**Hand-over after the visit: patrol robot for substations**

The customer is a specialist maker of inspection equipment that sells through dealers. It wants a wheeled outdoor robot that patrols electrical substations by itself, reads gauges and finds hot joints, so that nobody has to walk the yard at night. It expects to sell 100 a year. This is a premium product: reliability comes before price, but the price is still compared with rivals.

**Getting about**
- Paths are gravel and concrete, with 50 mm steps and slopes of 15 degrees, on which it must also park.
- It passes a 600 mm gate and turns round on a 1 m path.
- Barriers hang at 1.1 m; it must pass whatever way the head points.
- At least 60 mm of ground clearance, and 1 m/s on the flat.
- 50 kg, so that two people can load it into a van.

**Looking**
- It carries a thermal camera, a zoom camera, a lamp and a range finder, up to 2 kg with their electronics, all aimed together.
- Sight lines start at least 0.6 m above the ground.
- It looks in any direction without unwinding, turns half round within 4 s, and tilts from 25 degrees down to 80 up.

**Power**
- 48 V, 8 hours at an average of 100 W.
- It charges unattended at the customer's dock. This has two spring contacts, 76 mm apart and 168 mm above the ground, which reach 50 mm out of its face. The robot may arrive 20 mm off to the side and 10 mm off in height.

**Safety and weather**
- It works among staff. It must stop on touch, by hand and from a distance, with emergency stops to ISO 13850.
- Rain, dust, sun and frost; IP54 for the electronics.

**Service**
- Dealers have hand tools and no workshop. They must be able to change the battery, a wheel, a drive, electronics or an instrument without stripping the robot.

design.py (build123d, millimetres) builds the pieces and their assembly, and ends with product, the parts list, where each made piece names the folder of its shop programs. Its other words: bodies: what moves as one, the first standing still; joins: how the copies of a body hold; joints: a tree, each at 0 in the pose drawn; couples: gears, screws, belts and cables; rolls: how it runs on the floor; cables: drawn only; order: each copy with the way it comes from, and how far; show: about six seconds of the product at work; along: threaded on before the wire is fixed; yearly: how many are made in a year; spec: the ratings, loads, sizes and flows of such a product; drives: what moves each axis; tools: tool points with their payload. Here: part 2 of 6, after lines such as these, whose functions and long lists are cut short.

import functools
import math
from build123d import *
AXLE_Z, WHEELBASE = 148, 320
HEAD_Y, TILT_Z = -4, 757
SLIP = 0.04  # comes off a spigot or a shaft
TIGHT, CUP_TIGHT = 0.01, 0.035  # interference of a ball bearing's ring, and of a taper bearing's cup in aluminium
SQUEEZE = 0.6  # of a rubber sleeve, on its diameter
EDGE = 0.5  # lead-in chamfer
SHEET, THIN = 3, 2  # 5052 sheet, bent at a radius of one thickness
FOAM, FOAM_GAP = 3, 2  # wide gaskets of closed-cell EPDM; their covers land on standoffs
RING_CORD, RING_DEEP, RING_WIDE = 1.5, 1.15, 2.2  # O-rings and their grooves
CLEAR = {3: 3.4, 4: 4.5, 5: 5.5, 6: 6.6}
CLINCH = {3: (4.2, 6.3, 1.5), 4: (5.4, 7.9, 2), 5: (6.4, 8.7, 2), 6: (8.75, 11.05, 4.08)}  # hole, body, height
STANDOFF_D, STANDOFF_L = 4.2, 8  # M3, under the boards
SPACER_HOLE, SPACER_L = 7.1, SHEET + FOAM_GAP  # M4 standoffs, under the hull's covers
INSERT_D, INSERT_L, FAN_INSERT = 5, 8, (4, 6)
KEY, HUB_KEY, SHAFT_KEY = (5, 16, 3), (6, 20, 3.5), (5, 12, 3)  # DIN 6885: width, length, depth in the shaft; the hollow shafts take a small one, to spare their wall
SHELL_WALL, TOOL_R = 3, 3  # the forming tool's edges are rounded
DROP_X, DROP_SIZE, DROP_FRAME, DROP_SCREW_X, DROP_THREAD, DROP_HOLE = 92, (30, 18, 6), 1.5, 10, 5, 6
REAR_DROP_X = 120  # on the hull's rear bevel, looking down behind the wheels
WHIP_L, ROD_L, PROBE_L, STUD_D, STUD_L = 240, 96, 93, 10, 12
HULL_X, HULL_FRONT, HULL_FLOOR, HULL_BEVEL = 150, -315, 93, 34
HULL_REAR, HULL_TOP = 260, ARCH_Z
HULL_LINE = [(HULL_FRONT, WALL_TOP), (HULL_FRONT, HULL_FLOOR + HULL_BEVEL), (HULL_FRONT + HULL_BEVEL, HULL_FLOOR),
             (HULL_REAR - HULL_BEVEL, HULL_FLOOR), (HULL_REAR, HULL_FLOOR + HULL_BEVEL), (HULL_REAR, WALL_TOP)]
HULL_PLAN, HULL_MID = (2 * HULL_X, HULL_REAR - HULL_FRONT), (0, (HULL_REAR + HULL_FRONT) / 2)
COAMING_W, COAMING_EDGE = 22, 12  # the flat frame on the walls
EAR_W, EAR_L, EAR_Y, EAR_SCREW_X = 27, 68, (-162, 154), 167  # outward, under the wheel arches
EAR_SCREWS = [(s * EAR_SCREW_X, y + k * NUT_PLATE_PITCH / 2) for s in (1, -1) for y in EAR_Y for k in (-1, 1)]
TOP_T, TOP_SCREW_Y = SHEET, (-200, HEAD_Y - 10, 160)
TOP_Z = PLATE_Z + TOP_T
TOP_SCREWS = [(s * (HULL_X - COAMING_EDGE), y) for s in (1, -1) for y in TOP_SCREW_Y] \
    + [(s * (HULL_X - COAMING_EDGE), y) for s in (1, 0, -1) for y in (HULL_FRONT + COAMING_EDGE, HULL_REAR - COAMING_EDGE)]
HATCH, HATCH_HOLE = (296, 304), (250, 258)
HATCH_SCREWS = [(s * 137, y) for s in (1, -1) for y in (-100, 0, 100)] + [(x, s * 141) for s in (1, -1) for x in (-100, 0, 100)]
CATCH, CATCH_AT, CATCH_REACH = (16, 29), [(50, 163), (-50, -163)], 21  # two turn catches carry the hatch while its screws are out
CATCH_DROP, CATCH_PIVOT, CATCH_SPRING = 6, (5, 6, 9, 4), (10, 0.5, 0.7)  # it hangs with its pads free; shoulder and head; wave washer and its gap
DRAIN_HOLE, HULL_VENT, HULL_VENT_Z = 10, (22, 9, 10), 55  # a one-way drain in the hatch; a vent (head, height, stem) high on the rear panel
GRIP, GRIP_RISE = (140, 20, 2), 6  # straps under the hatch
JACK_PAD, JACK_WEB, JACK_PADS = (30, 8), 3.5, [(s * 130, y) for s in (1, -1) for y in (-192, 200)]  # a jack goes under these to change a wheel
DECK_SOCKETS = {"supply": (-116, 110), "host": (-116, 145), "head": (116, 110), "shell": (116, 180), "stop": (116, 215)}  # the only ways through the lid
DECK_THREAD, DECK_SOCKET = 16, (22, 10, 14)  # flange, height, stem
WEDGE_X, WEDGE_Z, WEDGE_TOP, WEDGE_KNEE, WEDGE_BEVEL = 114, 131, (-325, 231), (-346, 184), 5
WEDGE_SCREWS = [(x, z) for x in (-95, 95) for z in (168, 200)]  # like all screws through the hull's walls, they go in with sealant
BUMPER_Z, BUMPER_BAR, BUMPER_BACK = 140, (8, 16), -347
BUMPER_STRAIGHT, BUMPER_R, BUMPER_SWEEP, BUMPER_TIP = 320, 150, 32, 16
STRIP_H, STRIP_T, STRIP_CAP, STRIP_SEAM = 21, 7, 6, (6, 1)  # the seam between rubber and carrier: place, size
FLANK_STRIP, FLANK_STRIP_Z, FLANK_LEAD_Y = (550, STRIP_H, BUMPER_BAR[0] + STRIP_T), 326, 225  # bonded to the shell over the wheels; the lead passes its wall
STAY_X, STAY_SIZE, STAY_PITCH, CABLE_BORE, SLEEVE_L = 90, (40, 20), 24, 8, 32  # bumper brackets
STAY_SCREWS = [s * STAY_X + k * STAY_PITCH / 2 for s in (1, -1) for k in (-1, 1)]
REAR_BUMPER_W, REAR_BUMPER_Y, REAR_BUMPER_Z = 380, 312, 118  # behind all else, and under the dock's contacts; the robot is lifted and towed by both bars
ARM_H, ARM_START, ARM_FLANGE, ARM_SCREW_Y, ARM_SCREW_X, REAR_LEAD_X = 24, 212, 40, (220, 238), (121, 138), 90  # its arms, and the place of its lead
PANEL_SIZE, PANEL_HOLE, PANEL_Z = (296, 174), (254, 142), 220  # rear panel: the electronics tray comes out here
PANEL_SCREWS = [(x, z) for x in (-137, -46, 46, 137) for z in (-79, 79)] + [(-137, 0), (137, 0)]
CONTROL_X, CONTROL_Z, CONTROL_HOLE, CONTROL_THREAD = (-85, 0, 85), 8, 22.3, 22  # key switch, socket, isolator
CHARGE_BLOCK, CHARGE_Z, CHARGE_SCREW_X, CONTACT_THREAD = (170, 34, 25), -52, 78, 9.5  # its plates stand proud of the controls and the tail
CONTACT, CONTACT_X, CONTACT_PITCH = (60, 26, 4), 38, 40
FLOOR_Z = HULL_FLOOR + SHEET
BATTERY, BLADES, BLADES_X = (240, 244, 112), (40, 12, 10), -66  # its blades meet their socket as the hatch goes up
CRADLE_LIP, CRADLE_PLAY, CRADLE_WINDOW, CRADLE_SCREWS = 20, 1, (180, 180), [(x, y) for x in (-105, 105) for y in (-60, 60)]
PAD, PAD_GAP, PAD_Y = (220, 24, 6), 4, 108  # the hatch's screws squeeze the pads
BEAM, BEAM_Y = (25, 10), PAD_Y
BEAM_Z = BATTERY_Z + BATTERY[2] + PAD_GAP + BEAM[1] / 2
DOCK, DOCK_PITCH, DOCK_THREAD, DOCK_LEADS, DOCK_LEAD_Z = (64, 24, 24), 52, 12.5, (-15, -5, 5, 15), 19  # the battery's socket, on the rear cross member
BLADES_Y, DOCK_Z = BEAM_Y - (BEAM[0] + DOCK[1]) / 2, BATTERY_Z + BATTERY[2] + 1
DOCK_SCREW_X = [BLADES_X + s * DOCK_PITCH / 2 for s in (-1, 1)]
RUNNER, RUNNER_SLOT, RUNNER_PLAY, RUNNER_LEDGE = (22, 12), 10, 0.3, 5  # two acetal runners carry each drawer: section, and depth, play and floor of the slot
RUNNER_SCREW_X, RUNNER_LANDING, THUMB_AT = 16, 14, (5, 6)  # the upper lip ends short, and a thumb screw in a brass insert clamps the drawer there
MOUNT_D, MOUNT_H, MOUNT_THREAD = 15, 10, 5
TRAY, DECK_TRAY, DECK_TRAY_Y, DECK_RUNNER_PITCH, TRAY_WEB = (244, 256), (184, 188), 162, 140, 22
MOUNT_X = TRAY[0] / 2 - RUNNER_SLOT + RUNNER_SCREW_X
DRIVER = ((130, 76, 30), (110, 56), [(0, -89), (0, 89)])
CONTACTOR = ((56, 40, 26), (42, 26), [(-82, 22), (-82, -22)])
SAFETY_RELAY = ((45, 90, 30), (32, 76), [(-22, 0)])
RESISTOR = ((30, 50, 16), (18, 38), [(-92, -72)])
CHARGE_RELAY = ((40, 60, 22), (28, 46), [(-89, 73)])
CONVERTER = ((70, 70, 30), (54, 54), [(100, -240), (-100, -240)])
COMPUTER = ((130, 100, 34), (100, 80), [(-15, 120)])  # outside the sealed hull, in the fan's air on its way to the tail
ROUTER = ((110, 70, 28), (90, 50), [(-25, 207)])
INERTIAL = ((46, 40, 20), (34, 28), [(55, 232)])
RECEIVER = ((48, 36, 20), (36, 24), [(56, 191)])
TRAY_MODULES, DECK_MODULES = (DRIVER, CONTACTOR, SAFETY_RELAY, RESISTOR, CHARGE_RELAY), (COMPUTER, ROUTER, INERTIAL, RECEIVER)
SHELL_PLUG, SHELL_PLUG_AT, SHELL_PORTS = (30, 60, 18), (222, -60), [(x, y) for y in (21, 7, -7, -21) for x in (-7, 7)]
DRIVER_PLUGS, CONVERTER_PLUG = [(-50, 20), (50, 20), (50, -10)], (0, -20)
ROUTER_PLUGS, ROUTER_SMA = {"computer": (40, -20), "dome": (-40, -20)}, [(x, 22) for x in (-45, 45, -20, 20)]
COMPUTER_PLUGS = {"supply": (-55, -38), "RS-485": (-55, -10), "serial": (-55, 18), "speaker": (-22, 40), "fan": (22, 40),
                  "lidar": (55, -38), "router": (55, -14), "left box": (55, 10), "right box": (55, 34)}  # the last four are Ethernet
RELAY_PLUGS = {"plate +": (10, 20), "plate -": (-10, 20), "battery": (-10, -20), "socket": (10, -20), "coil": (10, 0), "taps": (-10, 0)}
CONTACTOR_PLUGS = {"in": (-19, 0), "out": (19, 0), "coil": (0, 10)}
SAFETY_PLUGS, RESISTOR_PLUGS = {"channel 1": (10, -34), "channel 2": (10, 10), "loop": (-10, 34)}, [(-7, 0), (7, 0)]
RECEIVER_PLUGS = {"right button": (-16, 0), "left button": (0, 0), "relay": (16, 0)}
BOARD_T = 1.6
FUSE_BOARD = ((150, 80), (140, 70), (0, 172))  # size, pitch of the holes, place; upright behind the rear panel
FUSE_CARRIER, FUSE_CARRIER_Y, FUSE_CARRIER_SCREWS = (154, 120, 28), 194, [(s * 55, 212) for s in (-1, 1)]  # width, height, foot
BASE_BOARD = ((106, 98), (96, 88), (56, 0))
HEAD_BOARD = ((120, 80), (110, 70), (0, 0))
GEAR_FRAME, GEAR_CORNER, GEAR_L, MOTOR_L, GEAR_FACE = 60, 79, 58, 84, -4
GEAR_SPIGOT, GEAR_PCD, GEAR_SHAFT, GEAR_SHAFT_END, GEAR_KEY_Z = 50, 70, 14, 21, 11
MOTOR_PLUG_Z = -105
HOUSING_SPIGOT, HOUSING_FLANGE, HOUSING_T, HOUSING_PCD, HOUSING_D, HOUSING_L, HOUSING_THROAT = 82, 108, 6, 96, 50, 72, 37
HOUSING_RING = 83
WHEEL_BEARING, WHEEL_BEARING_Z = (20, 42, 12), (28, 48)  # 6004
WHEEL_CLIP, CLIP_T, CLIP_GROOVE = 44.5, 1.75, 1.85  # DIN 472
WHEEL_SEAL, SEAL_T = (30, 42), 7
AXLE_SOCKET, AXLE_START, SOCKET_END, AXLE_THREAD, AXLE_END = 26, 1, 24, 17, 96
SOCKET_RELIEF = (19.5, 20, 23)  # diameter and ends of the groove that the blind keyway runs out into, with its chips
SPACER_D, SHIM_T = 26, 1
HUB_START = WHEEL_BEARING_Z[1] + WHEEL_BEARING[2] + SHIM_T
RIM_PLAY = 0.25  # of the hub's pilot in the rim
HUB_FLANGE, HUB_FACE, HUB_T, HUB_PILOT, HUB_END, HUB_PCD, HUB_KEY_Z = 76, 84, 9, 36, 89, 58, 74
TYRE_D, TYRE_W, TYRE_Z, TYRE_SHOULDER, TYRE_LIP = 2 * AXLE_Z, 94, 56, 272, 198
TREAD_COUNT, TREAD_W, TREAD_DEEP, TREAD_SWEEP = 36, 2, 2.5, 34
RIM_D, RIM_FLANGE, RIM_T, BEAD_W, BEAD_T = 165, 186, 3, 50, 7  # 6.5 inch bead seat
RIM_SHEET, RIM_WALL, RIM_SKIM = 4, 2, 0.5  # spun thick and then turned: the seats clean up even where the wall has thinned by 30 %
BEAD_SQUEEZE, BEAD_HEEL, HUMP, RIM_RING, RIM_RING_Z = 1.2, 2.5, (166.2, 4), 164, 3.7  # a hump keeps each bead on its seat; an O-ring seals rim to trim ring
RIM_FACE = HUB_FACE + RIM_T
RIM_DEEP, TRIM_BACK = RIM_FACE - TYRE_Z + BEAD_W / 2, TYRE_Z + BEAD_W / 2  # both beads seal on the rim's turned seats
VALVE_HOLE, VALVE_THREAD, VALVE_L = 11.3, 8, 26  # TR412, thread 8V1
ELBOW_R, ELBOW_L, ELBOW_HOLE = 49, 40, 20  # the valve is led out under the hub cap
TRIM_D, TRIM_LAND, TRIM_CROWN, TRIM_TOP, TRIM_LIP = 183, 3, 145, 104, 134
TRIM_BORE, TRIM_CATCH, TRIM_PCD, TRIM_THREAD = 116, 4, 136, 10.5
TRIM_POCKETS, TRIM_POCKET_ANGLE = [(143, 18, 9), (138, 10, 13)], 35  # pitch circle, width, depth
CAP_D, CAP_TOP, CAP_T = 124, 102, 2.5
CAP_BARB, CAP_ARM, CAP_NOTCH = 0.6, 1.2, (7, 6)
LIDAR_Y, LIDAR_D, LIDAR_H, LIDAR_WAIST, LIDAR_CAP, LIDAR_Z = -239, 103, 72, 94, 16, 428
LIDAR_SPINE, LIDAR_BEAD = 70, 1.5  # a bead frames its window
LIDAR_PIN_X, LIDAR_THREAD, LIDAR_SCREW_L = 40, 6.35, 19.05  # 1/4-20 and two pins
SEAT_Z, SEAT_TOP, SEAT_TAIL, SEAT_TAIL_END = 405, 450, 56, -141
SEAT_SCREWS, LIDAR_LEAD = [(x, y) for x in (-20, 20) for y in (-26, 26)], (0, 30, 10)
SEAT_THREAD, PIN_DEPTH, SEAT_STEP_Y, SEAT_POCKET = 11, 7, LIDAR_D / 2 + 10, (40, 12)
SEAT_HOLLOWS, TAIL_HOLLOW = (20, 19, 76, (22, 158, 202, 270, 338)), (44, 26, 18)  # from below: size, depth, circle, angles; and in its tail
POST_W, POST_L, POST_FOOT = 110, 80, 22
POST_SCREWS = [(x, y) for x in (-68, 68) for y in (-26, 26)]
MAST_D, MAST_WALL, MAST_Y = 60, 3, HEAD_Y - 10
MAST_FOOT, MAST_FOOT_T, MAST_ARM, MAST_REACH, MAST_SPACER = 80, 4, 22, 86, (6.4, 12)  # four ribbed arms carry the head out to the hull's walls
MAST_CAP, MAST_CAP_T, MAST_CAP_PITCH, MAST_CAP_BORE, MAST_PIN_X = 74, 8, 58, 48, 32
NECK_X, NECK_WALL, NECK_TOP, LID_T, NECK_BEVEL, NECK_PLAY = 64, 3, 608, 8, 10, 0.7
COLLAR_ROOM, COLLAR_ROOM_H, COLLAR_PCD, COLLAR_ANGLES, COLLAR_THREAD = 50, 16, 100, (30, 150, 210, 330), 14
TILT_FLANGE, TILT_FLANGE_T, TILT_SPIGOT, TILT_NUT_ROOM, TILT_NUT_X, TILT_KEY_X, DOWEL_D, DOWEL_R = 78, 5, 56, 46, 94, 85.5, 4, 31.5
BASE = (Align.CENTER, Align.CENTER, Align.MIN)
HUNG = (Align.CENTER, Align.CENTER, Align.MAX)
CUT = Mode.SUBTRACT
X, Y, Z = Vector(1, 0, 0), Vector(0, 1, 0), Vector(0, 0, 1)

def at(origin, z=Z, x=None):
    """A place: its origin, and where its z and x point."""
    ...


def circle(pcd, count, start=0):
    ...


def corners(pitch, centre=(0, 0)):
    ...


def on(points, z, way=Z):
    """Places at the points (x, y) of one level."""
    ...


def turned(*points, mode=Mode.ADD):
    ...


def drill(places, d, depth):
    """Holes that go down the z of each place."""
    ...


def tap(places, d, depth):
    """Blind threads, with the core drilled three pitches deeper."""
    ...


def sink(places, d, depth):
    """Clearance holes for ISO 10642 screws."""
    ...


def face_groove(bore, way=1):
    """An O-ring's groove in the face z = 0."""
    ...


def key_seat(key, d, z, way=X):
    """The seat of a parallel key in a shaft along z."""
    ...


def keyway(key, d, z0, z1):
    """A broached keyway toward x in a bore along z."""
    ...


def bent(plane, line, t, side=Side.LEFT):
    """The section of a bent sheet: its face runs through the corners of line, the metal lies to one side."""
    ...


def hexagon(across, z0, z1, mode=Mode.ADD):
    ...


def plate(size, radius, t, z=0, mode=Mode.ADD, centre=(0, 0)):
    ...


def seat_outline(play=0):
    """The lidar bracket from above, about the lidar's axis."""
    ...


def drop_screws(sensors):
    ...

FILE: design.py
def make_weather_probe():
    with BuildPart() as probe:
        turned((0, -STUD_L), (STUD_D, -STUD_L), (STUD_D, 0), (14, 0), (14, PROBE_L - 20), (15, PROBE_L - 20), (15, PROBE_L, EDGE), (0, PROBE_L))
        with Locations((0, 0, PROBE_L - 10)), PolarLocations(7.5, 6):  # slots of the filter cap
            Box(2, 2, 15, mode=CUT)
    return probe.part


# ================================================================ hull
def on_bevel(x):
    return at((x, HULL_REAR - HULL_BEVEL / 2, HULL_FLOOR + HULL_BEVEL / 2), Y - Z)


REAR_DROPS, REAR_LEAD_HOLE = [on_bevel(s * REAR_DROP_X) for s in (1, -1)], on_bevel(REAR_LEAD_X)
MAST_ARMS = corners((2 * (HULL_X - COAMING_EDGE), 2 * MAST_REACH))
MAST_SCREWS = [(x, MAST_Y + y) for x, y in MAST_ARMS]


def make_hull_pan():
    front = lambda points: [at((x, HULL_FRONT, z), -Y) for x, z in points]
    with BuildPart() as pan:
        extrude(bent(Plane.YZ, HULL_LINE, SHEET), HULL_X - SHEET, both=True)
        drill(front(WEDGE_SCREWS), CLEAR[4], SHEET)
        drill(front((x, BUMPER_Z) for x in STAY_SCREWS), CLINCH[5][0], SHEET)
        drill(front([(STAY_X, BUMPER_Z)]), CABLE_BORE, SHEET)
        drill(on(module_holes(CONVERTER) + FUSE_CARRIER_SCREWS, FLOOR_Z), CLEAR[4], SHEET)
        drill(on(JACK_PADS, FLOOR_Z), CLINCH[5][0], SHEET)
        drill(REAR_DROPS, DROP_HOLE, SHEET)
        drill(drop_screws(REAR_DROPS), CLEAR[3], SHEET)
        drill([REAR_LEAD_HOLE], CABLE_BORE, SHEET)
        drill(on(HATCH_SCREWS + CATCH_AT, FLOOR_Z) + [at((x, HULL_REAR, PANEL_Z + z), Y) for x, z in PANEL_SCREWS], SPACER_HOLE, SHEET)
        plate(HATCH_HOLE, 3, SHEET, HULL_FLOOR, CUT)
        with BuildSketch(Plane.XZ.offset(-HULL_REAR)):
            with Locations((0, PANEL_Z)):
                RectangleRounded(*PANEL_HOLE, 5)
        extrude(amount=SHEET, mode=CUT)
    return pan.part


def make_hull_side():
    with BuildPart() as side:
        with BuildSketch(Plane.YZ) as wall:
            Polygon(*HULL_LINE, align=None)
            fillet(wall.vertices().filter_by_position(Axis.Y, 0, AXLE_Z), 2 * SHEET)
            with Locations(*[(s * WHEELBASE / 2, AXLE_Z) for s in (-1, 1)]):
                Circle(HOUSING_SPIGOT / 2 + 0.1, mode=CUT)
                with Locations(*circle(HOUSING_PCD, 6)):
                    Circle(CLINCH[5][0] / 2, mode=CUT)
            with Locations(*[(y, REAR_BUMPER_Z) for y in ARM_SCREW_Y]):
                Circle(CLINCH[5][0] / 2, mode=CUT)
        extrude(amount=SHEET, dir=X)
    return side.part


COAMING_HOLE = [side - 2 * COAMING_W for side in HULL_PLAN]


def make_coaming():
    with BuildPart() as frame:
        plate(HULL_PLAN, 1, SHEET, centre=HULL_MID)
        for y in EAR_Y:
            plate((2 * (HULL_X + EAR_W), EAR_L), 6, SHEET, centre=(0, y))
        plate(COAMING_HOLE, 8, SHEET, 0, CUT, HULL_MID)
        drill(on(TOP_SCREWS, SHEET), SPACER_HOLE, SHEET)
        drill(on(EAR_SCREWS, SHEET), CLEAR[5], SHEET)
        drill(on(MAST_SCREWS, SHEET), CLINCH[6][0], SHEET)
    return frame.part


def foam_gasket(size, hole, standoffs, centre=(0, 0)):
    with BuildPart() as gasket:
        plate(size, 6, FOAM, centre=centre)
        plate(hole, 8, FOAM, 0, CUT, centre)
        drill(on(standoffs, FOAM), SPACER_HOLE + 0.2, FOAM)
    return gasket.part


def make_top_gasket():
    with BuildPart() as gasket:
        add(foam_gasket(HULL_PLAN, COAMING_HOLE, TOP_SCREWS, HULL_MID))
        drill(on(MAST_SCREWS, FOAM), MAST_SPACER[1] + 0.2, FOAM)
    return gasket.part


def make_hatch_gasket():
    return foam_gasket(HATCH, [side + 5 for side in HATCH_HOLE], HATCH_SCREWS)


def make_battery_hatch():
    with BuildPart() as hatch:
        plate(HATCH, 6, SHEET)
        drill(on(HATCH_SCREWS + CRADLE_SCREWS, SHEET), CLEAR[4], SHEET)
        Hole(DRAIN_HOLE / 2)
    return hatch.part


def make_drain_valve():
    """A duckbill: water and gas open its slit from inside, and it stays shut to the outside."""
    d = DRAIN_HOLE
    with BuildPart() as valve:
        turned((d - 3, -SHEET - 1), (d + 1.5, -SHEET - 1, EDGE), (d + 1.5, -SHEET - 0.2), (d + SQUEEZE, -SHEET - 0.2), (d + SQUEEZE, 0),
               (d + 6, 0), (d + 6, 2, EDGE), (d, 2), (d - 3, 6), (0, 6), (0, 5), (d - 3, 1))
        Box(d - 5, 0.2, 6, align=BASE, mode=CUT)
    return valve.part


def make_hull_vent():
    """Its membrane and its O-ring are not drawn"""
    head, height, stem = HULL_VENT
    with BuildPart() as vent:
        turned((10, -stem), (DECK_THREAD, -stem, 1), (DECK_THREAD, 0), (head, 0), (head, height, 1), (0, height), (0, height - 2), (10, height - 2))
        drill([at((x, y, height / 2), (x, y, 0), Z) for x, y in circle(head, 6)], 3, head / 2 - 4)
    return vent.part


def catch_outline():
    with BuildSketch() as outline:
        with Locations((0, CATCH_REACH - CATCH[1] / 2)):
            SlotOverall(CATCH[1], CATCH[0], rotation=90)
    return outline.sketch


CATCH_WEB, CATCH_RECESS = CATCH_PIVOT[1] - CATCH_SPRING[2], CATCH_SPRING[0] + 2


def make_hatch_catch():
    """z downward from its standoff. The hatch rests on its arm, and the hatch's screws then draw the unit home."""
    high = CATCH_DROP + SHEET
    with BuildPart() as catch:
        Cylinder(CATCH[0] / 2, CATCH_DROP, align=BASE)
        extrude(Pos(0, 0, CATCH_DROP) * catch_outline(), SHEET)
        drill(on([(0, 0)], high), CATCH_PIVOT[0] + 0.1, high)
        drill(on([(0, 0)], high), CATCH_RECESS, high - CATCH_WEB)
    return catch.part


def make_catch_screw():
    d, length, head, high = CATCH_PIVOT
    with BuildPart() as screw:
        turned((0, -8), (4, -8, 0.4), (4, -2), (3, -2), (3, 0), (d - 0.01, 0), (d - 0.01, length), (head, length), (head, length + high, 0.4), (0, length + high))
        hexagon(2.5, length + high / 2, length + high, CUT)
    return screw.part


def make_hatch_grip():
    (length, width, t), pitch = GRIP, 2 * CRADLE_SCREWS[-1][1]
    foot = pitch - length / 2
    with BuildPart() as strap:
        with BuildSketch(Plane.XZ):
            with BuildLine():
                for z in (0, t):
                    ThreePointArc((-foot, z), (0, z + GRIP_RISE - t), (foot, z))
                for s in (-1, 1):
                    Polyline((s * foot, 0), (s * length / 2, 0), (s * length / 2, t), (s * foot, t))
            make_face()
        extrude(amount=width / 2, both=True)
        drill(on([(s * pitch / 2, 0) for s in (-1, 1)], t), CLEAR[4], t)
    return strap.part


def make_jack_pad():
    d, h = JACK_PAD
    with BuildPart() as pad:
        turned((CLEAR[5], 0), (d, 0), (d, h, 1), (11, h), (11, JACK_WEB), (CLEAR[5], JACK_WEB))
    return pad.part


DECK_RUNNER_SCREWS = corners((DECK_TRAY[0] + 2 * (RUNNER_SCREW_X - RUNNER_SLOT), DECK_RUNNER_PITCH), (0, DECK_TRAY_Y))


def make_top_plate():
    with BuildPart() as top:
        plate(HULL_PLAN, 3, TOP_T, centre=HULL_MID)
        drill(on(TOP_SCREWS, TOP_T), CLEAR[4], TOP_T)
        drill(on([(x, LIDAR_Y + y) for x, y in POST_SCREWS] + DECK_RUNNER_SCREWS, TOP_T), CLINCH[4][0], TOP_T)
        drill(on(MAST_SCREWS, TOP_T), CLEAR[6], TOP_T)
        drill(on(DECK_SOCKETS.values(), TOP_T), DECK_THREAD + 0.3, TOP_T)
    return top.part


def make_deck_socket():
    """The O-ring under its flange is not drawn"""
    flange, height, stem = DECK_SOCKET
    with BuildPart() as socket:
        turned((0, -stem), (DECK_THREAD, -stem, 1), (DECK_THREAD, 0), (flange, 0), (flange, 3, EDGE), (12, 3), (12, height, EDGE), (0, height))
    return socket.part


def make_cable_bush(hole=CABLE_BORE, bore=3.6):
    with BuildPart() as bush:
        turned((bore, -10), (hole + SQUEEZE, -10, 1), (hole + SQUEEZE, 0), (hole + 4, 0), (hole + 4, 2, EDGE), (bore, 2))
    return bush.part


def make_cable_sleeve(length=SLEEVE_L):
    with BuildPart() as sleeve:
        turned((3.6, -length), (CABLE_BORE + SQUEEZE, -length, 1), (CABLE_BORE + SQUEEZE, 0), (3.6, 0))
    return sleeve.part


def wedge_block(inset):
    with BuildPart() as block:
        with BuildSketch(Plane.YZ):
            Polygon((HULL_FRONT + 10, WEDGE_Z), (HULL_FRONT + 10, WEDGE_TOP[1]), WEDGE_TOP, WEDGE_KNEE, (WEDGE_KNEE[0], WEDGE_Z), align=None)
            if inset:
                offset(amount=-inset, kind=Kind.INTERSECTION)
        extrude(amount=WEDGE_X - inset, both=True)
        chamfer([e for e in block.edges() if abs(e.center().X) > 1 and e.center().Y < WEDGE_TOP[0] - 5 and e.center().Z > WEDGE_Z + 10], WEDGE_BEVEL - inset / 2)
        split(bisect_by=Plane.XZ.offset(-HULL_FRONT), keep=Keep.TOP)
    return block.part


def make_wedge_cover():
    bosses = [at((x, HULL_FRONT, z), Y) for x, z in WEDGE_SCREWS]
    with BuildPart() as cover:
        add(wedge_block(0))
        add(wedge_block(SHELL_WALL), mode=CUT)
        with Locations(*bosses):
            Cylinder(6, 40, align=HUNG)
        add(wedge_block(0), mode=Mode.INTERSECT)
        drill(bosses, INSERT_D, INSERT_L + 2)
        with Locations(*[(s * STAY_X, HULL_FRONT, BUMPER_Z) for s in (1, -1)]):  # room for the bumper's brackets
            Box(STAY_SIZE[0] + 1, 100, STAY_SIZE[1] + 1, mode=CUT)
    return cover.part


def bumper_sweep(section, beyond=0, last=None):
    """A section (x forward from the bar's back, y up) swept along the bumper, or along the last stretch of each end."""
    turn = math.radians(BUMPER_SWEEP)
    start, way = Vector(BUMPER_STRAIGHT / 2, 0), Vector(math.cos(turn), math.sin(turn))
    knee = start + Vector(math.sin(turn), 1 - math.cos(turn)) * BUMPER_R
    end = knee + way * (BUMPER_TIP + beyond)
    with BuildPart() as half:
        with BuildLine() as path:
            if not last:
                Line((0, 0), start)
                RadiusArc(start, knee, -BUMPER_R)
            Line(end - way * last if last else knee, end)
        first = Plane(end - way * last, x_dir=way.cross(Z), z_dir=-way) if last else Plane((0, 0, 0), x_dir=-Y, z_dir=-X)
        sweep(first * section, path.wire())
        mirror(about=Plane.YZ)
    return half.part


def straight_sweep(section, beyond=0, last=None):
    """The same along the rear bumper."""
    end = REAR_BUMPER_W / 2 + beyond
    with BuildPart() as half:
        extrude(Plane((end, 0, 0), x_dir=-Y, z_dir=-X) * section, last or end, dir=-X)
        mirror(about=Plane.YZ)
    return half.part


def bar_section():
    with BuildSketch() as section:
        Rectangle(*BUMPER_BAR, align=(Align.MIN, Align.CENTER))
    return section.sketch


def make_bumper_bar():
    with BuildPart() as bar:
        add(bumper_sweep(bar_section()))
        sink([at((x, -BUMPER_BAR[0], 0), -Y) for x in STAY_SCREWS], 5, BUMPER_BAR[0])
        drill([at((STAY_X, 0, 0), Y)], CABLE_BORE, BUMPER_BAR[0])
    return bar.part


REAR_BAR_SCREWS = [s * x for s in (1, -1) for x in ARM_SCREW_X]


def make_rear_bar():
    with BuildPart() as bar:
        add(straight_sweep(bar_section()))
        sink([at((x, -BUMPER_BAR[0], 0), -Y) for x in REAR_BAR_SCREWS], 5, BUMPER_BAR[0])
        drill([at((-REAR_LEAD_X, 0, 0), Y)], CABLE_BORE, BUMPER_BAR[0])
    return bar.part


def make_bumper_arm():
    """The left one, about its middle height; the right one is the same, turned over."""
    x = HULL_X + SHEET
    with BuildPart() as arm:
        extrude(bent(Plane.XY, [(x, ARM_START), (x, REAR_BUMPER_Y), (x - ARM_FLANGE, REAR_BUMPER_Y)], SHEET), ARM_H / 2, both=True)
        drill([at((x, y, 0), X) for y in ARM_SCREW_Y], CLEAR[5], SHEET)
        drill([at((u, REAR_BUMPER_Y, 0), Y) for u in ARM_SCREW_X], CLINCH[5][0], SHEET)
    return arm.part


def make_switch_strip(lay=bumper_sweep):
    depth = BUMPER_BAR[0] + STRIP_T
    with BuildSketch() as body:
        Rectangle(depth, STRIP_H, align=(Align.MIN, Align.CENTER))
        fillet(body.vertices().group_by(Axis.X)[-1], 3)
        with Locations(*[(STRIP_SEAM[0], s * STRIP_H / 2) for s in (-1, 1)]):
            Rectangle(STRIP_SEAM[1], 2 * STRIP_SEAM[1], mode=CUT)
    with BuildSketch() as cap:
        with Locations((depth / 2 + 0.5, 0)):
            RectangleRounded(depth + 1, STRIP_H + 2, 2)
    with BuildPart() as strip:
        add(lay(body.sketch, 1))
        add(lay(cap.sketch, 3, STRIP_CAP))
        add(lay(bar_section(), 0.5), mode=CUT)
    return strip.part


def make_flank_strip():
    """z outward from the shell's flank."""
    length, height, depth = FLANK_STRIP
    with BuildPart() as strip:
        plate((length, height), 4, depth)
        fillet(strip.edges().group_by(Axis.Z)[-1], 3)
    return strip.part


def make_bumper_bracket():
    length = HULL_FRONT - BUMPER_BACK
    with BuildPart() as block:
        Box(*STAY_SIZE, length, align=BASE)
        drill(on([(s * STAY_PITCH / 2, 0) for s in (-1, 1)], length), CLEAR[5], length)
        drill(on([(0, 0)], length), CABLE_BORE, length)
    return block.part


CONTACT_SCREWS = [s * CONTACT_X + k * CONTACT_PITCH / 2 for s in (1, -1) for k in (-1, 1)]


def make_rear_panel():
    with BuildPart() as panel:
        plate(PANEL_SIZE, 6, SHEET)
        drill(on(PANEL_SCREWS + [(s * CHARGE_SCREW_X, CHARGE_Z) for s in (-1, 1)], SHEET), CLEAR[4], SHEET)
        drill(on([(x, CONTROL_Z) for x in CONTROL_X], SHEET), CONTROL_HOLE, SHEET)
        drill(on([(s * CONTACT_X, CHARGE_Z) for s in (-1, 1)], SHEET), CABLE_BORE, SHEET)
        drill(on([(0, HULL_VENT_Z)], SHEET), DECK_THREAD + 0.3, SHEET)
    return panel.part


def make_panel_gasket():
    return foam_gasket(PANEL_SIZE, PANEL_HOLE, PANEL_SCREWS)


def make_charging_block():
    t = CHARGE_BLOCK[2]
    with BuildPart() as block:
        plate(CHARGE_BLOCK[:2], 5, t)
        tap(on([(x, 0) for x in CONTACT_SCREWS], t), 4, CONTACT_THREAD)
        tap(on([(s * CHARGE_SCREW_X, 0) for s in (-1, 1)], 0, -Z), 4, CONTACT_THREAD + 1)
        drill(on([(s * CONTACT_X, 0) for s in (-1, 1)], t), CABLE_BORE, t)
    return block.part


def make_charging_plate():
    with BuildPart() as contact:
        plate(CONTACT[:2], 3, CONTACT[2])
        sink(on([(s * CONTACT_PITCH / 2, 0) for s in (-1, 1)], CONTACT[2]), 4, CONTACT[2])
    return contact.part


def control_stem(length):
    """The M22 barrel of a panel control and its terminal end, below the panel's face."""
    return [(0, -length), (18, -length), (18, -14), (CONTROL_THREAD, -14), (CONTROL_THREAD, 0)]


def make_stop_button():
    with BuildPart() as button:
        turned(*control_stem(32), (29, 0), (29, 8), (20, 8), (20, 14), (40, 14), (40, 21), (30, 26), (0, 27))
    return button.part


def make_key_switch():
    with BuildPart() as switch:
        turned(*control_stem(32), (29, 0), (29, 6, 1), (22, 6), (22, 12, 1), (0, 12))
        with Locations((0, 0, 12)):
            Box(2, 9, 4, align=HUNG, mode=CUT)
    return switch.part


def make_charging_socket():
    with BuildPart() as socket:
        turned(*control_stem(20), (28, 0), (28, 3), (24, 3), (24, 12, 1), (0, 12))
    return socket.part


def make_isolator():
    with BuildPart() as isolator:
        turned(*control_stem(32), (34, 0), (34, 8, 2), (0, 8))
        plate((8, 32), 3, 14, 8)
    return isolator.part


# ================================================================ battery and electronics
def module_holes(*modules):
    return [p for _, pitch, places in modules for centre in places for p in corners(pitch, centre)]


def module_case(module, fins=0):
    """The case of a bought module, with its four M4 holes underneath."""
    (w, l, h), pitch, _ = module
    plate((w, l), 3, h)
    drill(on(corners(pitch), 0, -Z), 4, 8)
    if fins:
        with Locations((0, 0, h)), GridLocations(w / (fins + 1), 0, fins, 1):
            Box(w / (fins + 1) / 2, l, 5, align=HUNG, mode=CUT)


def sockets(size, places):
    """Keyed sockets that stand out of a case along the z of each place."""
    with Locations(*places):
        Box(*size, align=BASE)


def make_battery():
    with BuildPart() as battery:
        plate(BATTERY[:2], 8, BATTERY[2])
        sockets(BLADES, on([(BLADES_X, BLADES_Y)], BATTERY[2]))
        chamfer(battery.edges().group_by(Axis.Z)[-1], 2)
    return battery.part


def make_battery_socket():
    """Its contacts float, and take up the play of the pack in its tray."""
    with BuildPart() as socket:
        Box(*DOCK, align=BASE)
        Box(BLADES[0] + 2 * CRADLE_PLAY, BLADES[1] + 2 * CRADLE_PLAY, BLADES[2], align=BASE, mode=CUT)
        drill([at((s * DOCK_PITCH / 2, -DOCK[1] / 2, BEAM_Z - DOCK_Z), -Y) for s in (-1, 1)], CLEAR[4], DOCK[1])
    return socket.part


def make_battery_tray():
    a, b = (BATTERY[k] / 2 + CRADLE_PLAY + THIN for k in (0, 1))
    with BuildPart() as tray:
        extrude(bent(Plane.XZ, [(-a, CRADLE_LIP), (-a, 0), (a, 0), (a, CRADLE_LIP)], THIN), b - 4 * THIN, both=True)
        extrude(bent(Plane.YZ, [(-b, CRADLE_LIP), (-b, 0), (b, 0), (b, CRADLE_LIP)], THIN), a - 4 * THIN, both=True)
        drill(on(CRADLE_SCREWS, THIN), CLINCH[4][0], THIN)
        plate(CRADLE_WINDOW, 10, THIN, mode=CUT)
    return tray.part


def make_battery_pad():
    with BuildPart() as pad:
        plate(PAD[:2], 3, PAD[2])
    return pad.part


def make_cross_member():
    half = HULL_X - SHEET
    with BuildPart() as beam:
        Box(2 * half, *BEAM)
        drill(on([(s * MOUNT_X, 0) for s in (-1, 1)], BEAM[1] / 2), 4, BEAM[1])
        tap([at((x, -BEAM[0] / 2, 0), -Y) for x in DOCK_SCREW_X], 4, DOCK_THREAD)
    return beam.part


def make_rubber_mount():
    with BuildPart() as mount:
        turned((0, -10), (4, -10), (4, 0), (MOUNT_D, 0), (MOUNT_D, MOUNT_H), (4, MOUNT_H), (4, MOUNT_H - MOUNT_THREAD), (0, MOUNT_H - MOUNT_THREAD))
    return mount.part


BOARD_POSTS = corners(*BASE_BOARD[1:])


def runner(length, pitch):
    """x outward from its inner face. Both ends are alike, so that it serves on either side."""
    (w, h), slot = RUNNER, RUNNER_SLOT + RUNNER_PLAY
    with BuildPart() as bar:
        Box(w, length, h, align=(Align.MIN, Align.CENTER, Align.MIN))
        with Locations((0, 0, RUNNER_LEDGE)):
            Box(slot, length, THIN + RUNNER_PLAY, align=(Align.MIN, Align.CENTER, Align.MIN), mode=CUT)
        with Locations(*[(0, s * length / 2, RUNNER_LEDGE) for s in (-1, 1)]):
            Box(2 * w, 2 * RUNNER_LANDING, h, align=BASE, mode=CUT)
        drill(on([(RUNNER_SCREW_X, s * pitch / 2) for s in (-1, 1)], h), CLEAR[4], h)
        drill(on([(THUMB_AT[0], s * (length / 2 - THUMB_AT[1])) for s in (-1, 1)], RUNNER_LEDGE), INSERT_D, RUNNER_LEDGE)
    return bar.part


def make_tray_runner():
    return runner(TRAY[1], 2 * BEAM_Y)


def make_deck_runner():
    return runner(DECK_TRAY[1], DECK_RUNNER_PITCH)


def thumb_holes(size, y=0):
    return [(s * (size[0] / 2 - RUNNER_SLOT + THUMB_AT[0]), y + size[1] / 2 - THUMB_AT[1]) for s in (1, -1)]


def make_thumb_screw():
    """DIN 464, M4 x 6."""
    with BuildPart() as screw:
        turned((0, -6), (4, -6, 0.4), (4, 0), (8, 0), (8, 6), (16, 6, 0.4), (16, 9.5, 0.4), (0, 9.5))
    return screw.part


def drawer(size, y, modules, windows):
    """A flat tray for modules; air reaches their undersides through its windows."""
    plate(size, 3, THIN, centre=(0, y))
    drill(on(thumb_holes(size, y) + module_holes(*modules), THIN), CLEAR[4], THIN)
    for pitch, places in windows:
        for place in places:
            plate([side - TRAY_WEB for side in pitch], 6, THIN, 0, CUT, place)

def make_electronics_tray():
    with BuildPart() as tray:
        drawer(TRAY, 0, TRAY_MODULES, [DRIVER[1:], (BASE_BOARD[1], [BASE_BOARD[2]])])
        drill(on(BOARD_POSTS, THIN), STANDOFF_D, THIN)
    return tray.part


def make_deck_tray():
    with BuildPart() as tray:
        drawer(DECK_TRAY, DECK_TRAY_Y, DECK_MODULES, [COMPUTER[1:], ROUTER[1:]])
    return tray.part


FUSE_PLACE = at((FUSE_BOARD[2][0], FUSE_CARRIER_Y + STANDOFF_L, FUSE_BOARD[2][1]), Y)


def make_fuse_carrier():
    w, h, foot = FUSE_CARRIER
    with BuildPart() as carrier:
        extrude(bent(Plane.YZ, [(FUSE_CARRIER_Y, FLOOR_Z + h), (FUSE_CARRIER_Y, FLOOR_Z), (FUSE_CARRIER_Y + foot, FLOOR_Z)], SHEET), w / 2, both=True)
        drill([FUSE_PLACE * Pos(*p) for p in corners(FUSE_BOARD[1])], STANDOFF_D, STANDOFF_L)
        drill(on(FUSE_CARRIER_SCREWS, FLOOR_Z + SHEET), CLINCH[4][0], SHEET)
        with BuildSketch(Plane(FUSE_PLACE)):
            RectangleRounded(*[side - TRAY_WEB for side in FUSE_BOARD[1]], 6)
        extrude(amount=-STANDOFF_L, mode=CUT)
    return carrier.part


def make_motor_driver():
    _, l, h = DRIVER[0]
    with BuildPart() as driver:
        module_case(DRIVER, 9)
        sockets((26, 12, 5), [at((s * (HULL_X + MOTOR_PLUG_Z), -l / 2, 15), -Y) for s in (-1, 1)])
        sockets((12, 20, 5), on(DRIVER_PLUGS, h - 5))
    return driver.part


def make_computer():
    with BuildPart() as computer:
        module_case(COMPUTER, 13)
        with Locations(*on(COMPUTER_PLUGS.values(), COMPUTER[0][2] - 5)):  # coded M12 sockets
            Cylinder(7, 11, align=BASE)
    return computer.part


def plugged_module(module, plugs, size=(12, 12, 4)):
    """A bought module with its terminals on top."""
    with BuildPart() as case:
        module_case(module)
        sockets(size, on(plugs, module[0][2]))
    return case.part


def make_contactor():
    return plugged_module(CONTACTOR, CONTACTOR_PLUGS.values())


def make_safety_relay():
    return plugged_module(SAFETY_RELAY, SAFETY_PLUGS.values())


def make_precharge_resistor():
    return plugged_module(RESISTOR, RESISTOR_PLUGS, (6, 6, 4))


def make_radio_stop_receiver():
    return plugged_module(RECEIVER, RECEIVER_PLUGS.values())


def make_charge_relay():
    return plugged_module(CHARGE_RELAY, RELAY_PLUGS.values())


def make_converter():
    with BuildPart() as converter:
        module_case(CONVERTER, 7)
        sockets((30, 10, 5), on([CONVERTER_PLUG], CONVERTER[0][2] - 5))
    return converter.part


def make_router():
    with BuildPart() as router:
        module_case(ROUTER)
        sockets((16, 13, 2), on(ROUTER_PLUGS.values(), ROUTER[0][2]))
        with Locations(*on(ROUTER_SMA, ROUTER[0][2])):
            Cylinder(3.2, 8, align=BASE)
    return router.part


def make_inertial_unit():
    return plugged_module(INERTIAL, [(0, 0)], (10, 8, 4))


def make_shell_plug():
    with BuildPart() as plug:
        plate(SHELL_PLUG[:2], 3, SHELL_PLUG[2])
        with Locations(*on(SHELL_PORTS, SHELL_PLUG[2]), at((0, -SHELL_PLUG[1] / 2, SHELL_PLUG[2] / 2), -Y)):
            Cylinder(4, 3, align=BASE)
    return plug.part


def bare_board(board):
    with BuildPart() as pcb:
        plate(board[0], 2, BOARD_T)
        drill(on(corners(board[1]), BOARD_T), 3.2, BOARD_T)
    return pcb.part


def make_fuse_board():
    return bare_board(FUSE_BOARD)


def make_base_board():
    return bare_board(BASE_BOARD)


def make_head_board():
    return bare_board(HEAD_BOARD)


# ================================================================ wheel drive
def make_gearmotor():
    back = GEAR_FACE - GEAR_L
    with BuildPart() as motor:
        with BuildSketch(Plane.XY.offset(GEAR_FACE)):  # planetary gearhead
            Rectangle(GEAR_FRAME, GEAR_FRAME)
            Circle(GEAR_CORNER / 2, mode=Mode.INTERSECT)
        extrude(amount=-GEAR_L)
        turned((0, back - MOTOR_L), (GEAR_FRAME - 6, back - MOTOR_L, 2), (GEAR_FRAME - 6, back - MOTOR_L + 28), (GEAR_FRAME - 1, back - MOTOR_L + 28),
               (GEAR_FRAME - 1, back), (GEAR_SPIGOT - SLIP, back), (GEAR_SPIGOT - SLIP, GEAR_FACE + 3, EDGE), (0, GEAR_FACE + 3))  # encoder and brake, motor, spigot
        sockets((16, 20, 10), [at((GEAR_FRAME / 2 - 3, 0, MOTOR_PLUG_Z), X)])
        drill(on([(0, 0)], GEAR_FACE + 3), GEAR_SHAFT + 0.1, 20)
        drill(on(circle(GEAR_PCD, 4, 45), GEAR_FACE), 5, 10)
    return motor.part


def make_gearmotor_shaft():
    with BuildPart() as shaft:
        turned((0, GEAR_FACE - 16.9), (GEAR_SHAFT - 0.01, GEAR_FACE - 16.9), (GEAR_SHAFT - 0.01, GEAR_SHAFT_END, EDGE), (0, GEAR_SHAFT_END))
        key_seat(KEY, GEAR_SHAFT, GEAR_KEY_Z)
    return shaft.part


CLIP_Z = WHEEL_BEARING_Z[1] + WHEEL_BEARING[2]


def make_bearing_housing():
    bore, spigot = WHEEL_BEARING[1] - TIGHT, HOUSING_SPIGOT - SLIP
    with BuildPart() as housing:
        turned((GEAR_SPIGOT, GEAR_FACE, EDGE), (spigot, GEAR_FACE, EDGE), (spigot, 0), (HOUSING_FLANGE, 0, EDGE), (HOUSING_FLANGE, HOUSING_T, EDGE),
               (HOUSING_D, HOUSING_T, 1), (HOUSING_D, HOUSING_L, 1), (bore, HOUSING_L, 1), (bore, CLIP_Z + CLIP_GROOVE), (WHEEL_CLIP, CLIP_Z + CLIP_GROOVE),
               (WHEEL_CLIP, CLIP_Z), (bore, CLIP_Z), (bore, WHEEL_BEARING_Z[0]), (HOUSING_THROAT, WHEEL_BEARING_Z[0]), (HOUSING_THROAT, 0), (GEAR_SPIGOT, 0))
        face_groove(HOUSING_RING)
        drill(on(circle(HOUSING_PCD, 6) + circle(GEAR_PCD, 4, 45), HOUSING_T), CLEAR[5], HOUSING_T - GEAR_FACE)
    return housing.part


def make_axle():
    d, shoulder, (relief, start, end) = WHEEL_BEARING[0], WHEEL_BEARING_Z[0], SOCKET_RELIEF
    with BuildPart() as axle:
        turned((GEAR_SHAFT, AXLE_START, EDGE), (AXLE_SOCKET, AXLE_START, EDGE), (AXLE_SOCKET, shoulder), (d + TIGHT, shoulder), (d + TIGHT, CLIP_Z),
               (d - SLIP, CLIP_Z + 0.5), (d - SLIP, HUB_END - 2.5, EDGE), (AXLE_THREAD - 1.6, HUB_END - 2.5), (AXLE_THREAD - 1.6, HUB_END - 0.5),
               (AXLE_THREAD, HUB_END - 0.5), (AXLE_THREAD, AXLE_END, 0.8), (0, AXLE_END), (0, SOCKET_END), (GEAR_SHAFT, SOCKET_END))
        turned((0, start), (relief, start), (relief, end), (0, end), mode=CUT)
        keyway(KEY, GEAR_SHAFT, AXLE_START, GEAR_SHAFT_END)
        key_seat(HUB_KEY, d, HUB_KEY_Z)
    return axle.part


def make_axle_spacer():
    length = WHEEL_BEARING_Z[1] - WHEEL_BEARING_Z[0] - WHEEL_BEARING[2]
    with BuildPart() as spacer:
        turned((WHEEL_BEARING[0] + 0.1, 0, 0.3), (SPACER_D, 0, 0.3), (SPACER_D, length, 0.3), (WHEEL_BEARING[0] + 0.1, length, 0.3))
    return spacer.part


def make_wheel_hub():
    """The keyway passes under the lip seal's land: it is filled with sealant before the nut goes on."""
    d, pilot = WHEEL_BEARING[0], HUB_PILOT - RIM_PLAY
    with BuildPart() as hub:
        turned((d, HUB_START, EDGE), (WHEEL_SEAL[0], HUB_START, 1), (WHEEL_SEAL[0], HUB_FACE - HUB_T, 1), (HUB_FLANGE, HUB_FACE - HUB_T, EDGE),
               (HUB_FLANGE, HUB_FACE, EDGE), (pilot, HUB_FACE), (pilot, HUB_END, 1), (d, HUB_END, EDGE))
        keyway(HUB_KEY, d, HUB_START, HUB_END)
        drill(on(circle(HUB_PCD, 4, 45), HUB_FACE), 5, HUB_T)
    return hub.part


# ================================================================ wheel
VALVE_SEAT, ELBOW_AT = at((0, RIM_D / 2, RIM_FACE - TYRE_Z), Y), (0, ELBOW_R - 1)


def rim_seats():
    """The turned outside, from the disc to the flange: a seat for each bead, and a hump beside it."""
    (d, width), first, second = HUMP, RIM_DEEP - BEAD_W + BEAD_T + 0.3, RIM_DEEP - BEAD_T - 0.3
    humps = [p for z in (first, second - width) for p in ((RIM_D, z), (d, z + width / 2), (RIM_D, z + width))]
    return [(RIM_D, 0), *humps, (RIM_D, RIM_DEEP - BEAD_HEEL), (RIM_D + 2 * BEAD_HEEL, RIM_DEEP), (RIM_FLANGE + 2, RIM_DEEP)]


def make_rim():
    """Spun over a mandrel and turned; z from the outer face of its disc inward."""
    r, face, flange = RIM_D / 2 - RIM_WALL + RIM_SHEET, RIM_T - RIM_SHEET, RIM_DEEP - RIM_SKIM
    with BuildPart() as rim:
        revolve(bent(Plane.XZ, [(HUB_PILOT / 2, face), (r, face), (r, flange), (RIM_FLANGE / 2, flange)], RIM_SHEET), Axis.Z)
        turned((0, 0), *rim_seats(), (RIM_FLANGE + 2, face - 1), (0, face - 1), mode=CUT)
        drill(on(circle(HUB_PCD, 4, 45) + circle(TRIM_PCD, 6), RIM_T), CLEAR[5], RIM_T)
        drill([VALVE_SEAT * Pos(0, 0, 1)], VALVE_HOLE, 2 * RIM_T)
        drill(on([ELBOW_AT], RIM_T), ELBOW_HOLE, RIM_T)
    return rim.part


def make_valve():
    with BuildPart() as valve:
        turned((0, -VALVE_L), (VALVE_THREAD, -VALVE_L), (VALVE_THREAD, -14), (VALVE_HOLE + 1.5, -RIM_WALL - 2), (VALVE_HOLE + 1.5, -RIM_WALL - 0.3),
               (VALVE_HOLE + SQUEEZE, -RIM_WALL - 0.3), (VALVE_HOLE + SQUEEZE, 0), (15, 0), (15, 3, 1), (0, 3))
    return valve.part


def make_valve_elbow():
    """In the valve's frame: a swivel nut, and a leg that points out of the wheel."""
    knee = ELBOW_R - RIM_D / 2
    with BuildPart() as elbow:
        turned((0, knee - 4), (9, knee - 4, 1), (9, -VALVE_L - 1), (11, -VALVE_L - 1), (11, 6 - VALVE_L, EDGE), (VALVE_THREAD, 6 - VALVE_L), (VALVE_THREAD, -VALVE_L), (0, -VALVE_L))
        with Locations(at((0, 0, knee), Y)):
            Cylinder(3.75, ELBOW_L, align=BASE)
    return elbow.part


TRIM_GROOVE = (RIM_D + 2 * RING_DEEP, RIM_FACE - RIM_RING_Z - RING_WIDE / 2, RIM_FACE - RIM_RING_Z + RING_WIDE / 2)


def trim_pockets(pcd, width, angle=TRIM_POCKET_ANGLE):
    with BuildSketch() as pockets:
        for k in range(6):
            with BuildLine(mode=Mode.PRIVATE):
                arc = CenterArc((0, 0), pcd / 2, 60 * k + 30 - angle / 2, angle)
            SlotArc(arc, width)
    return pockets.sketch


def make_trim_ring():
    """Also the rim's outer flange: its skirt holds the tyre's outer bead."""
    seat = CAP_TOP - CAP_T
    with BuildPart() as ring:
        turned((TRIM_BORE + 4, RIM_FACE), (RIM_D + 0.5, RIM_FACE), (RIM_D + 0.5, TRIM_BACK, EDGE), (TRIM_D, TRIM_BACK, 1), (TRIM_D, RIM_FACE + TRIM_LAND),
               (TRIM_CROWN, TRIM_TOP), (TRIM_CROWN - 4, TRIM_TOP + 1), (TRIM_LIP, TRIM_TOP + 1), (CAP_D, CAP_TOP), (CAP_D, seat), (TRIM_BORE, seat, 1),
               (TRIM_BORE, RIM_FACE + TRIM_CATCH), (TRIM_BORE + 4, RIM_FACE + TRIM_CATCH))
        floor, z0, z1 = TRIM_GROOVE
        turned((RIM_D, z0), (floor, z0), (floor, z1), (RIM_D, z1), mode=CUT)
        for pcd, width, depth in TRIM_POCKETS:
            extrude(Pos(0, 0, RIM_FACE) * trim_pockets(pcd, width), depth, dir=Z, mode=CUT)
        tap(on(circle(TRIM_PCD, 6), RIM_FACE, -Z), 5, TRIM_THREAD)
    return ring.part


def make_hub_cap():
    seat, catch, skirt = CAP_TOP - CAP_T, RIM_FACE + TRIM_CATCH, TRIM_BORE - 0.2
    barb, inside = TRIM_BORE + 2 * CAP_BARB, skirt - 2 * CAP_ARM
    with BuildPart() as cap:
        turned((inside, RIM_FACE + 1), (skirt - 0.6, RIM_FACE + 1), (barb, catch - CAP_BARB - 0.3), (barb, catch - CAP_BARB),  # 25 degrees in, 45 out
               (skirt, catch + 0.1), (skirt, seat), (skirt - 3 * CAP_ARM, seat))
        with PolarLocations(skirt / 2, 6, 30):  # the skirt is left as six tapered snap arms
            Box(30, 46, 2 * seat, mode=CUT)
        turned((0, seat), (CAP_D - 0.6, seat), (CAP_D - 0.6, CAP_TOP, EDGE), (0, CAP_TOP))
        with BuildSketch(Plane.YZ):  # a blade passes the ring's seat here, gets under the bevel and levers it off
            end = CAP_NOTCH[1] - CAP_D / 2
            Polygon((-CAP_D / 2, seat), (end + CAP_T - 1, seat), (end, CAP_TOP - 1), (end, CAP_TOP), (-CAP_D / 2, CAP_TOP), align=None)
        extrude(amount=CAP_NOTCH[0] / 2, both=True, mode=CUT)
    return cap.part


def tyre_body(inset, bore):
    """The carcass about its middle plane, less an inset all round."""
    half, bead, heel = TYRE_W / 2 - inset, BEAD_W / 2 - inset, 0 if inset else BEAD_HEEL
    with BuildPart() as body:
        with BuildSketch(Plane.XZ):
            with BuildLine():
                for s in (-1, 1):
                    Polyline((bore / 2, s * (bead - heel)), (RIM_D / 2 + heel, s * bead), (TRIM_D / 2 + 1 + inset / 2, s * bead), (TYRE_LIP / 2 + inset / 2, s * half), (TYRE_SHOULDER / 2 - inset, s * half))
                ThreePointArc((TYRE_SHOULDER / 2 - inset, -half), (TYRE_D / 2 - inset, 0), (TYRE_SHOULDER / 2 - inset, half))
                Line((bore / 2, heel - bead), (bore / 2, bead - heel))
            make_face()
        revolve(axis=Axis.Z)
    return body.part


def make_tyre():
    with BuildPart() as groove:  # one arm of the V
        with BuildSketch(Plane.YZ.offset(TYRE_SHOULDER / 2 - 10)):
            with BuildLine():
                arm = ThreePointArc((TREAD_SWEEP / 2, TYRE_W / 2 + 2), (TREAD_SWEEP / 4, TYRE_W / 4), (-TREAD_SWEEP / 2, 2))
            SlotArc(arm, TREAD_W)
        extrude(amount=30)
        with BuildSketch(Plane.XZ):
            with BuildLine():
                floor = ThreePointArc((TYRE_SHOULDER / 2 - TREAD_DEEP - 3, -TYRE_W / 2 - 5), (TYRE_D / 2 - TREAD_DEEP, 0), (TYRE_SHOULDER / 2 - TREAD_DEEP - 3, TYRE_W / 2 + 5))
                Polyline(floor @ 1, (RIM_D / 2, TYRE_W / 2 + 5), (RIM_D / 2, -TYRE_W / 2 - 5), floor @ 0)
            make_face()
        revolve(axis=Axis.Z, mode=CUT)
    other = mirror(groove.part, Plane.XY)
    with BuildPart() as tyre:
        add(tyre_body(0, RIM_D - BEAD_SQUEEZE))
        add(tyre_body(BEAD_T, RIM_D - 10), mode=CUT)
        for arm in (groove.part, other):
            with PolarLocations(0, TREAD_COUNT):
                add(arm, mode=CUT)
    return tyre.part


# ================================================================ lidar
def make_lidar():
    with BuildPart() as lidar:
        turned((0, 0), (LIDAR_WAIST, 0, 1), (LIDAR_WAIST, LIDAR_H - LIDAR_CAP), (LIDAR_D, LIDAR_H - LIDAR_CAP, 1), (LIDAR_D, LIDAR_H, 1), (0, LIDAR_H))
        with BuildSketch(Plane.XY.offset(SEAT_TOP - LIDAR_Z + 0.5)):  # the spine behind the window
            Circle(LIDAR_D / 2 - 0.5)
            Rectangle(LIDAR_SPINE, LIDAR_D, align=(Align.CENTER, Align.MIN), mode=Mode.INTERSECT)
        extrude(amount=LIDAR_Z + LIDAR_H - LIDAR_CAP - SEAT_TOP + 1)
        sill, brow, proud = SEAT_TOP - LIDAR_Z + 0.5, LIDAR_H - LIDAR_CAP, LIDAR_WAIST + 2 * LIDAR_BEAD
        for z in (sill, brow - LIDAR_BEAD):
            turned((0, z), (proud, z), (proud, z + LIDAR_BEAD), (0, z + LIDAR_BEAD))
        with BuildSketch(Plane.XY.offset(sill)):
            Circle(proud / 2)
            Rectangle(LIDAR_SPINE + 2 * LIDAR_BEAD, LIDAR_D, align=(Align.CENTER, Align.MIN), mode=Mode.INTERSECT)
        extrude(amount=brow - sill)
        drill(on([(0, 0)], 0, -Z), LIDAR_THREAD, 9)
        drill(on([(s * LIDAR_PIN_X, 0) for s in (-1, 1)], 0, -Z), DOWEL_D + 0.05, 6)
    return lidar.part


SEAT_HOLLOWS_AT = [circle(SEAT_HOLLOWS[2], 1, angle)[0] for angle in SEAT_HOLLOWS[3]]
TAIL_HOLLOW_AT = (0, (SEAT_STEP_Y + SEAT_TAIL_END - LIDAR_Y) / 2)


def make_lidar_bracket():
    floor = LIDAR_Z - SEAT_Z
    with BuildPart() as bracket:
        extrude(seat_outline(), SEAT_TOP - SEAT_Z)
        with Locations((0, SEAT_STEP_Y, 0)):  # the tail is thinner than the cup
            Box(LIDAR_D, LIDAR_D, floor, align=(Align.CENTER, Align.MIN, Align.MIN), mode=CUT)
        drill(on([(0, 0)], SEAT_TOP - SEAT_Z), LIDAR_WAIST + 0.5, SEAT_TOP - LIDAR_Z)
        drill(on([(0, 0)], floor), CLEAR[6], floor)
        drill(on([(0, 0)], 0, -Z), *SEAT_POCKET)
        drill(on(SEAT_HOLLOWS_AT, 0, -Z), *SEAT_HOLLOWS[:2])
        plate(TAIL_HOLLOW[:2], 9, TAIL_HOLLOW[2], floor, CUT, TAIL_HOLLOW_AT)
        drill(on([LIDAR_LEAD[:2]], floor), LIDAR_LEAD[2], floor)
        drill(on([(s * LIDAR_PIN_X, 0) for s in (-1, 1)], floor), DOWEL_D, PIN_DEPTH)
        tap(on(SEAT_SCREWS, 0, -Z), 4, SEAT_THREAD)
    return bracket.part


def make_lidar_post():
    a, h = POST_W / 2, SEAT_Z - TOP_Z
    with BuildPart() as post:
        extrude(bent(Plane.XZ, [(-a - POST_FOOT, SHEET), (-a, SHEET), (-a, h), (a, h), (a, SHEET), (a + POST_FOOT, SHEET)], SHEET, Side.RIGHT), POST_L / 2, both=True)
        drill(on(SEAT_SCREWS, h) + on(POST_SCREWS, SHEET), CLEAR[4], SHEET)
        drill(on([(0, 0)], h), 12, SHEET)
        drill(on([(0, LIDAR_LEAD[1] + 5)], h), 26, SHEET)  # open notch for the lidar's lead
    return post.part


# ================================================================ mast, neck and collar
MAST_L = NECK_TOP - MAST_CAP_T - TOP_Z - MAST_FOOT_T
LID_SCREWS = corners((MAST_CAP_PITCH,) * 2, (0, MAST_Y - HEAD_Y))
COLLAR_SCREWS = [circle(COLLAR_PCD, 1, a)[0] for a in COLLAR_ANGLES]
MAST_PINS = [(s * MAST_PIN_X, 0) for s in (1, -1)]
LID_PINS = [(x, MAST_Y - HEAD_Y) for x, _ in MAST_PINS]


def on_mast(way, z):
    """A place on the tube's outside, at a height above the floor."""
    return at(way * MAST_D / 2 + Z * (z - TOP_Z - MAST_FOOT_T), way)
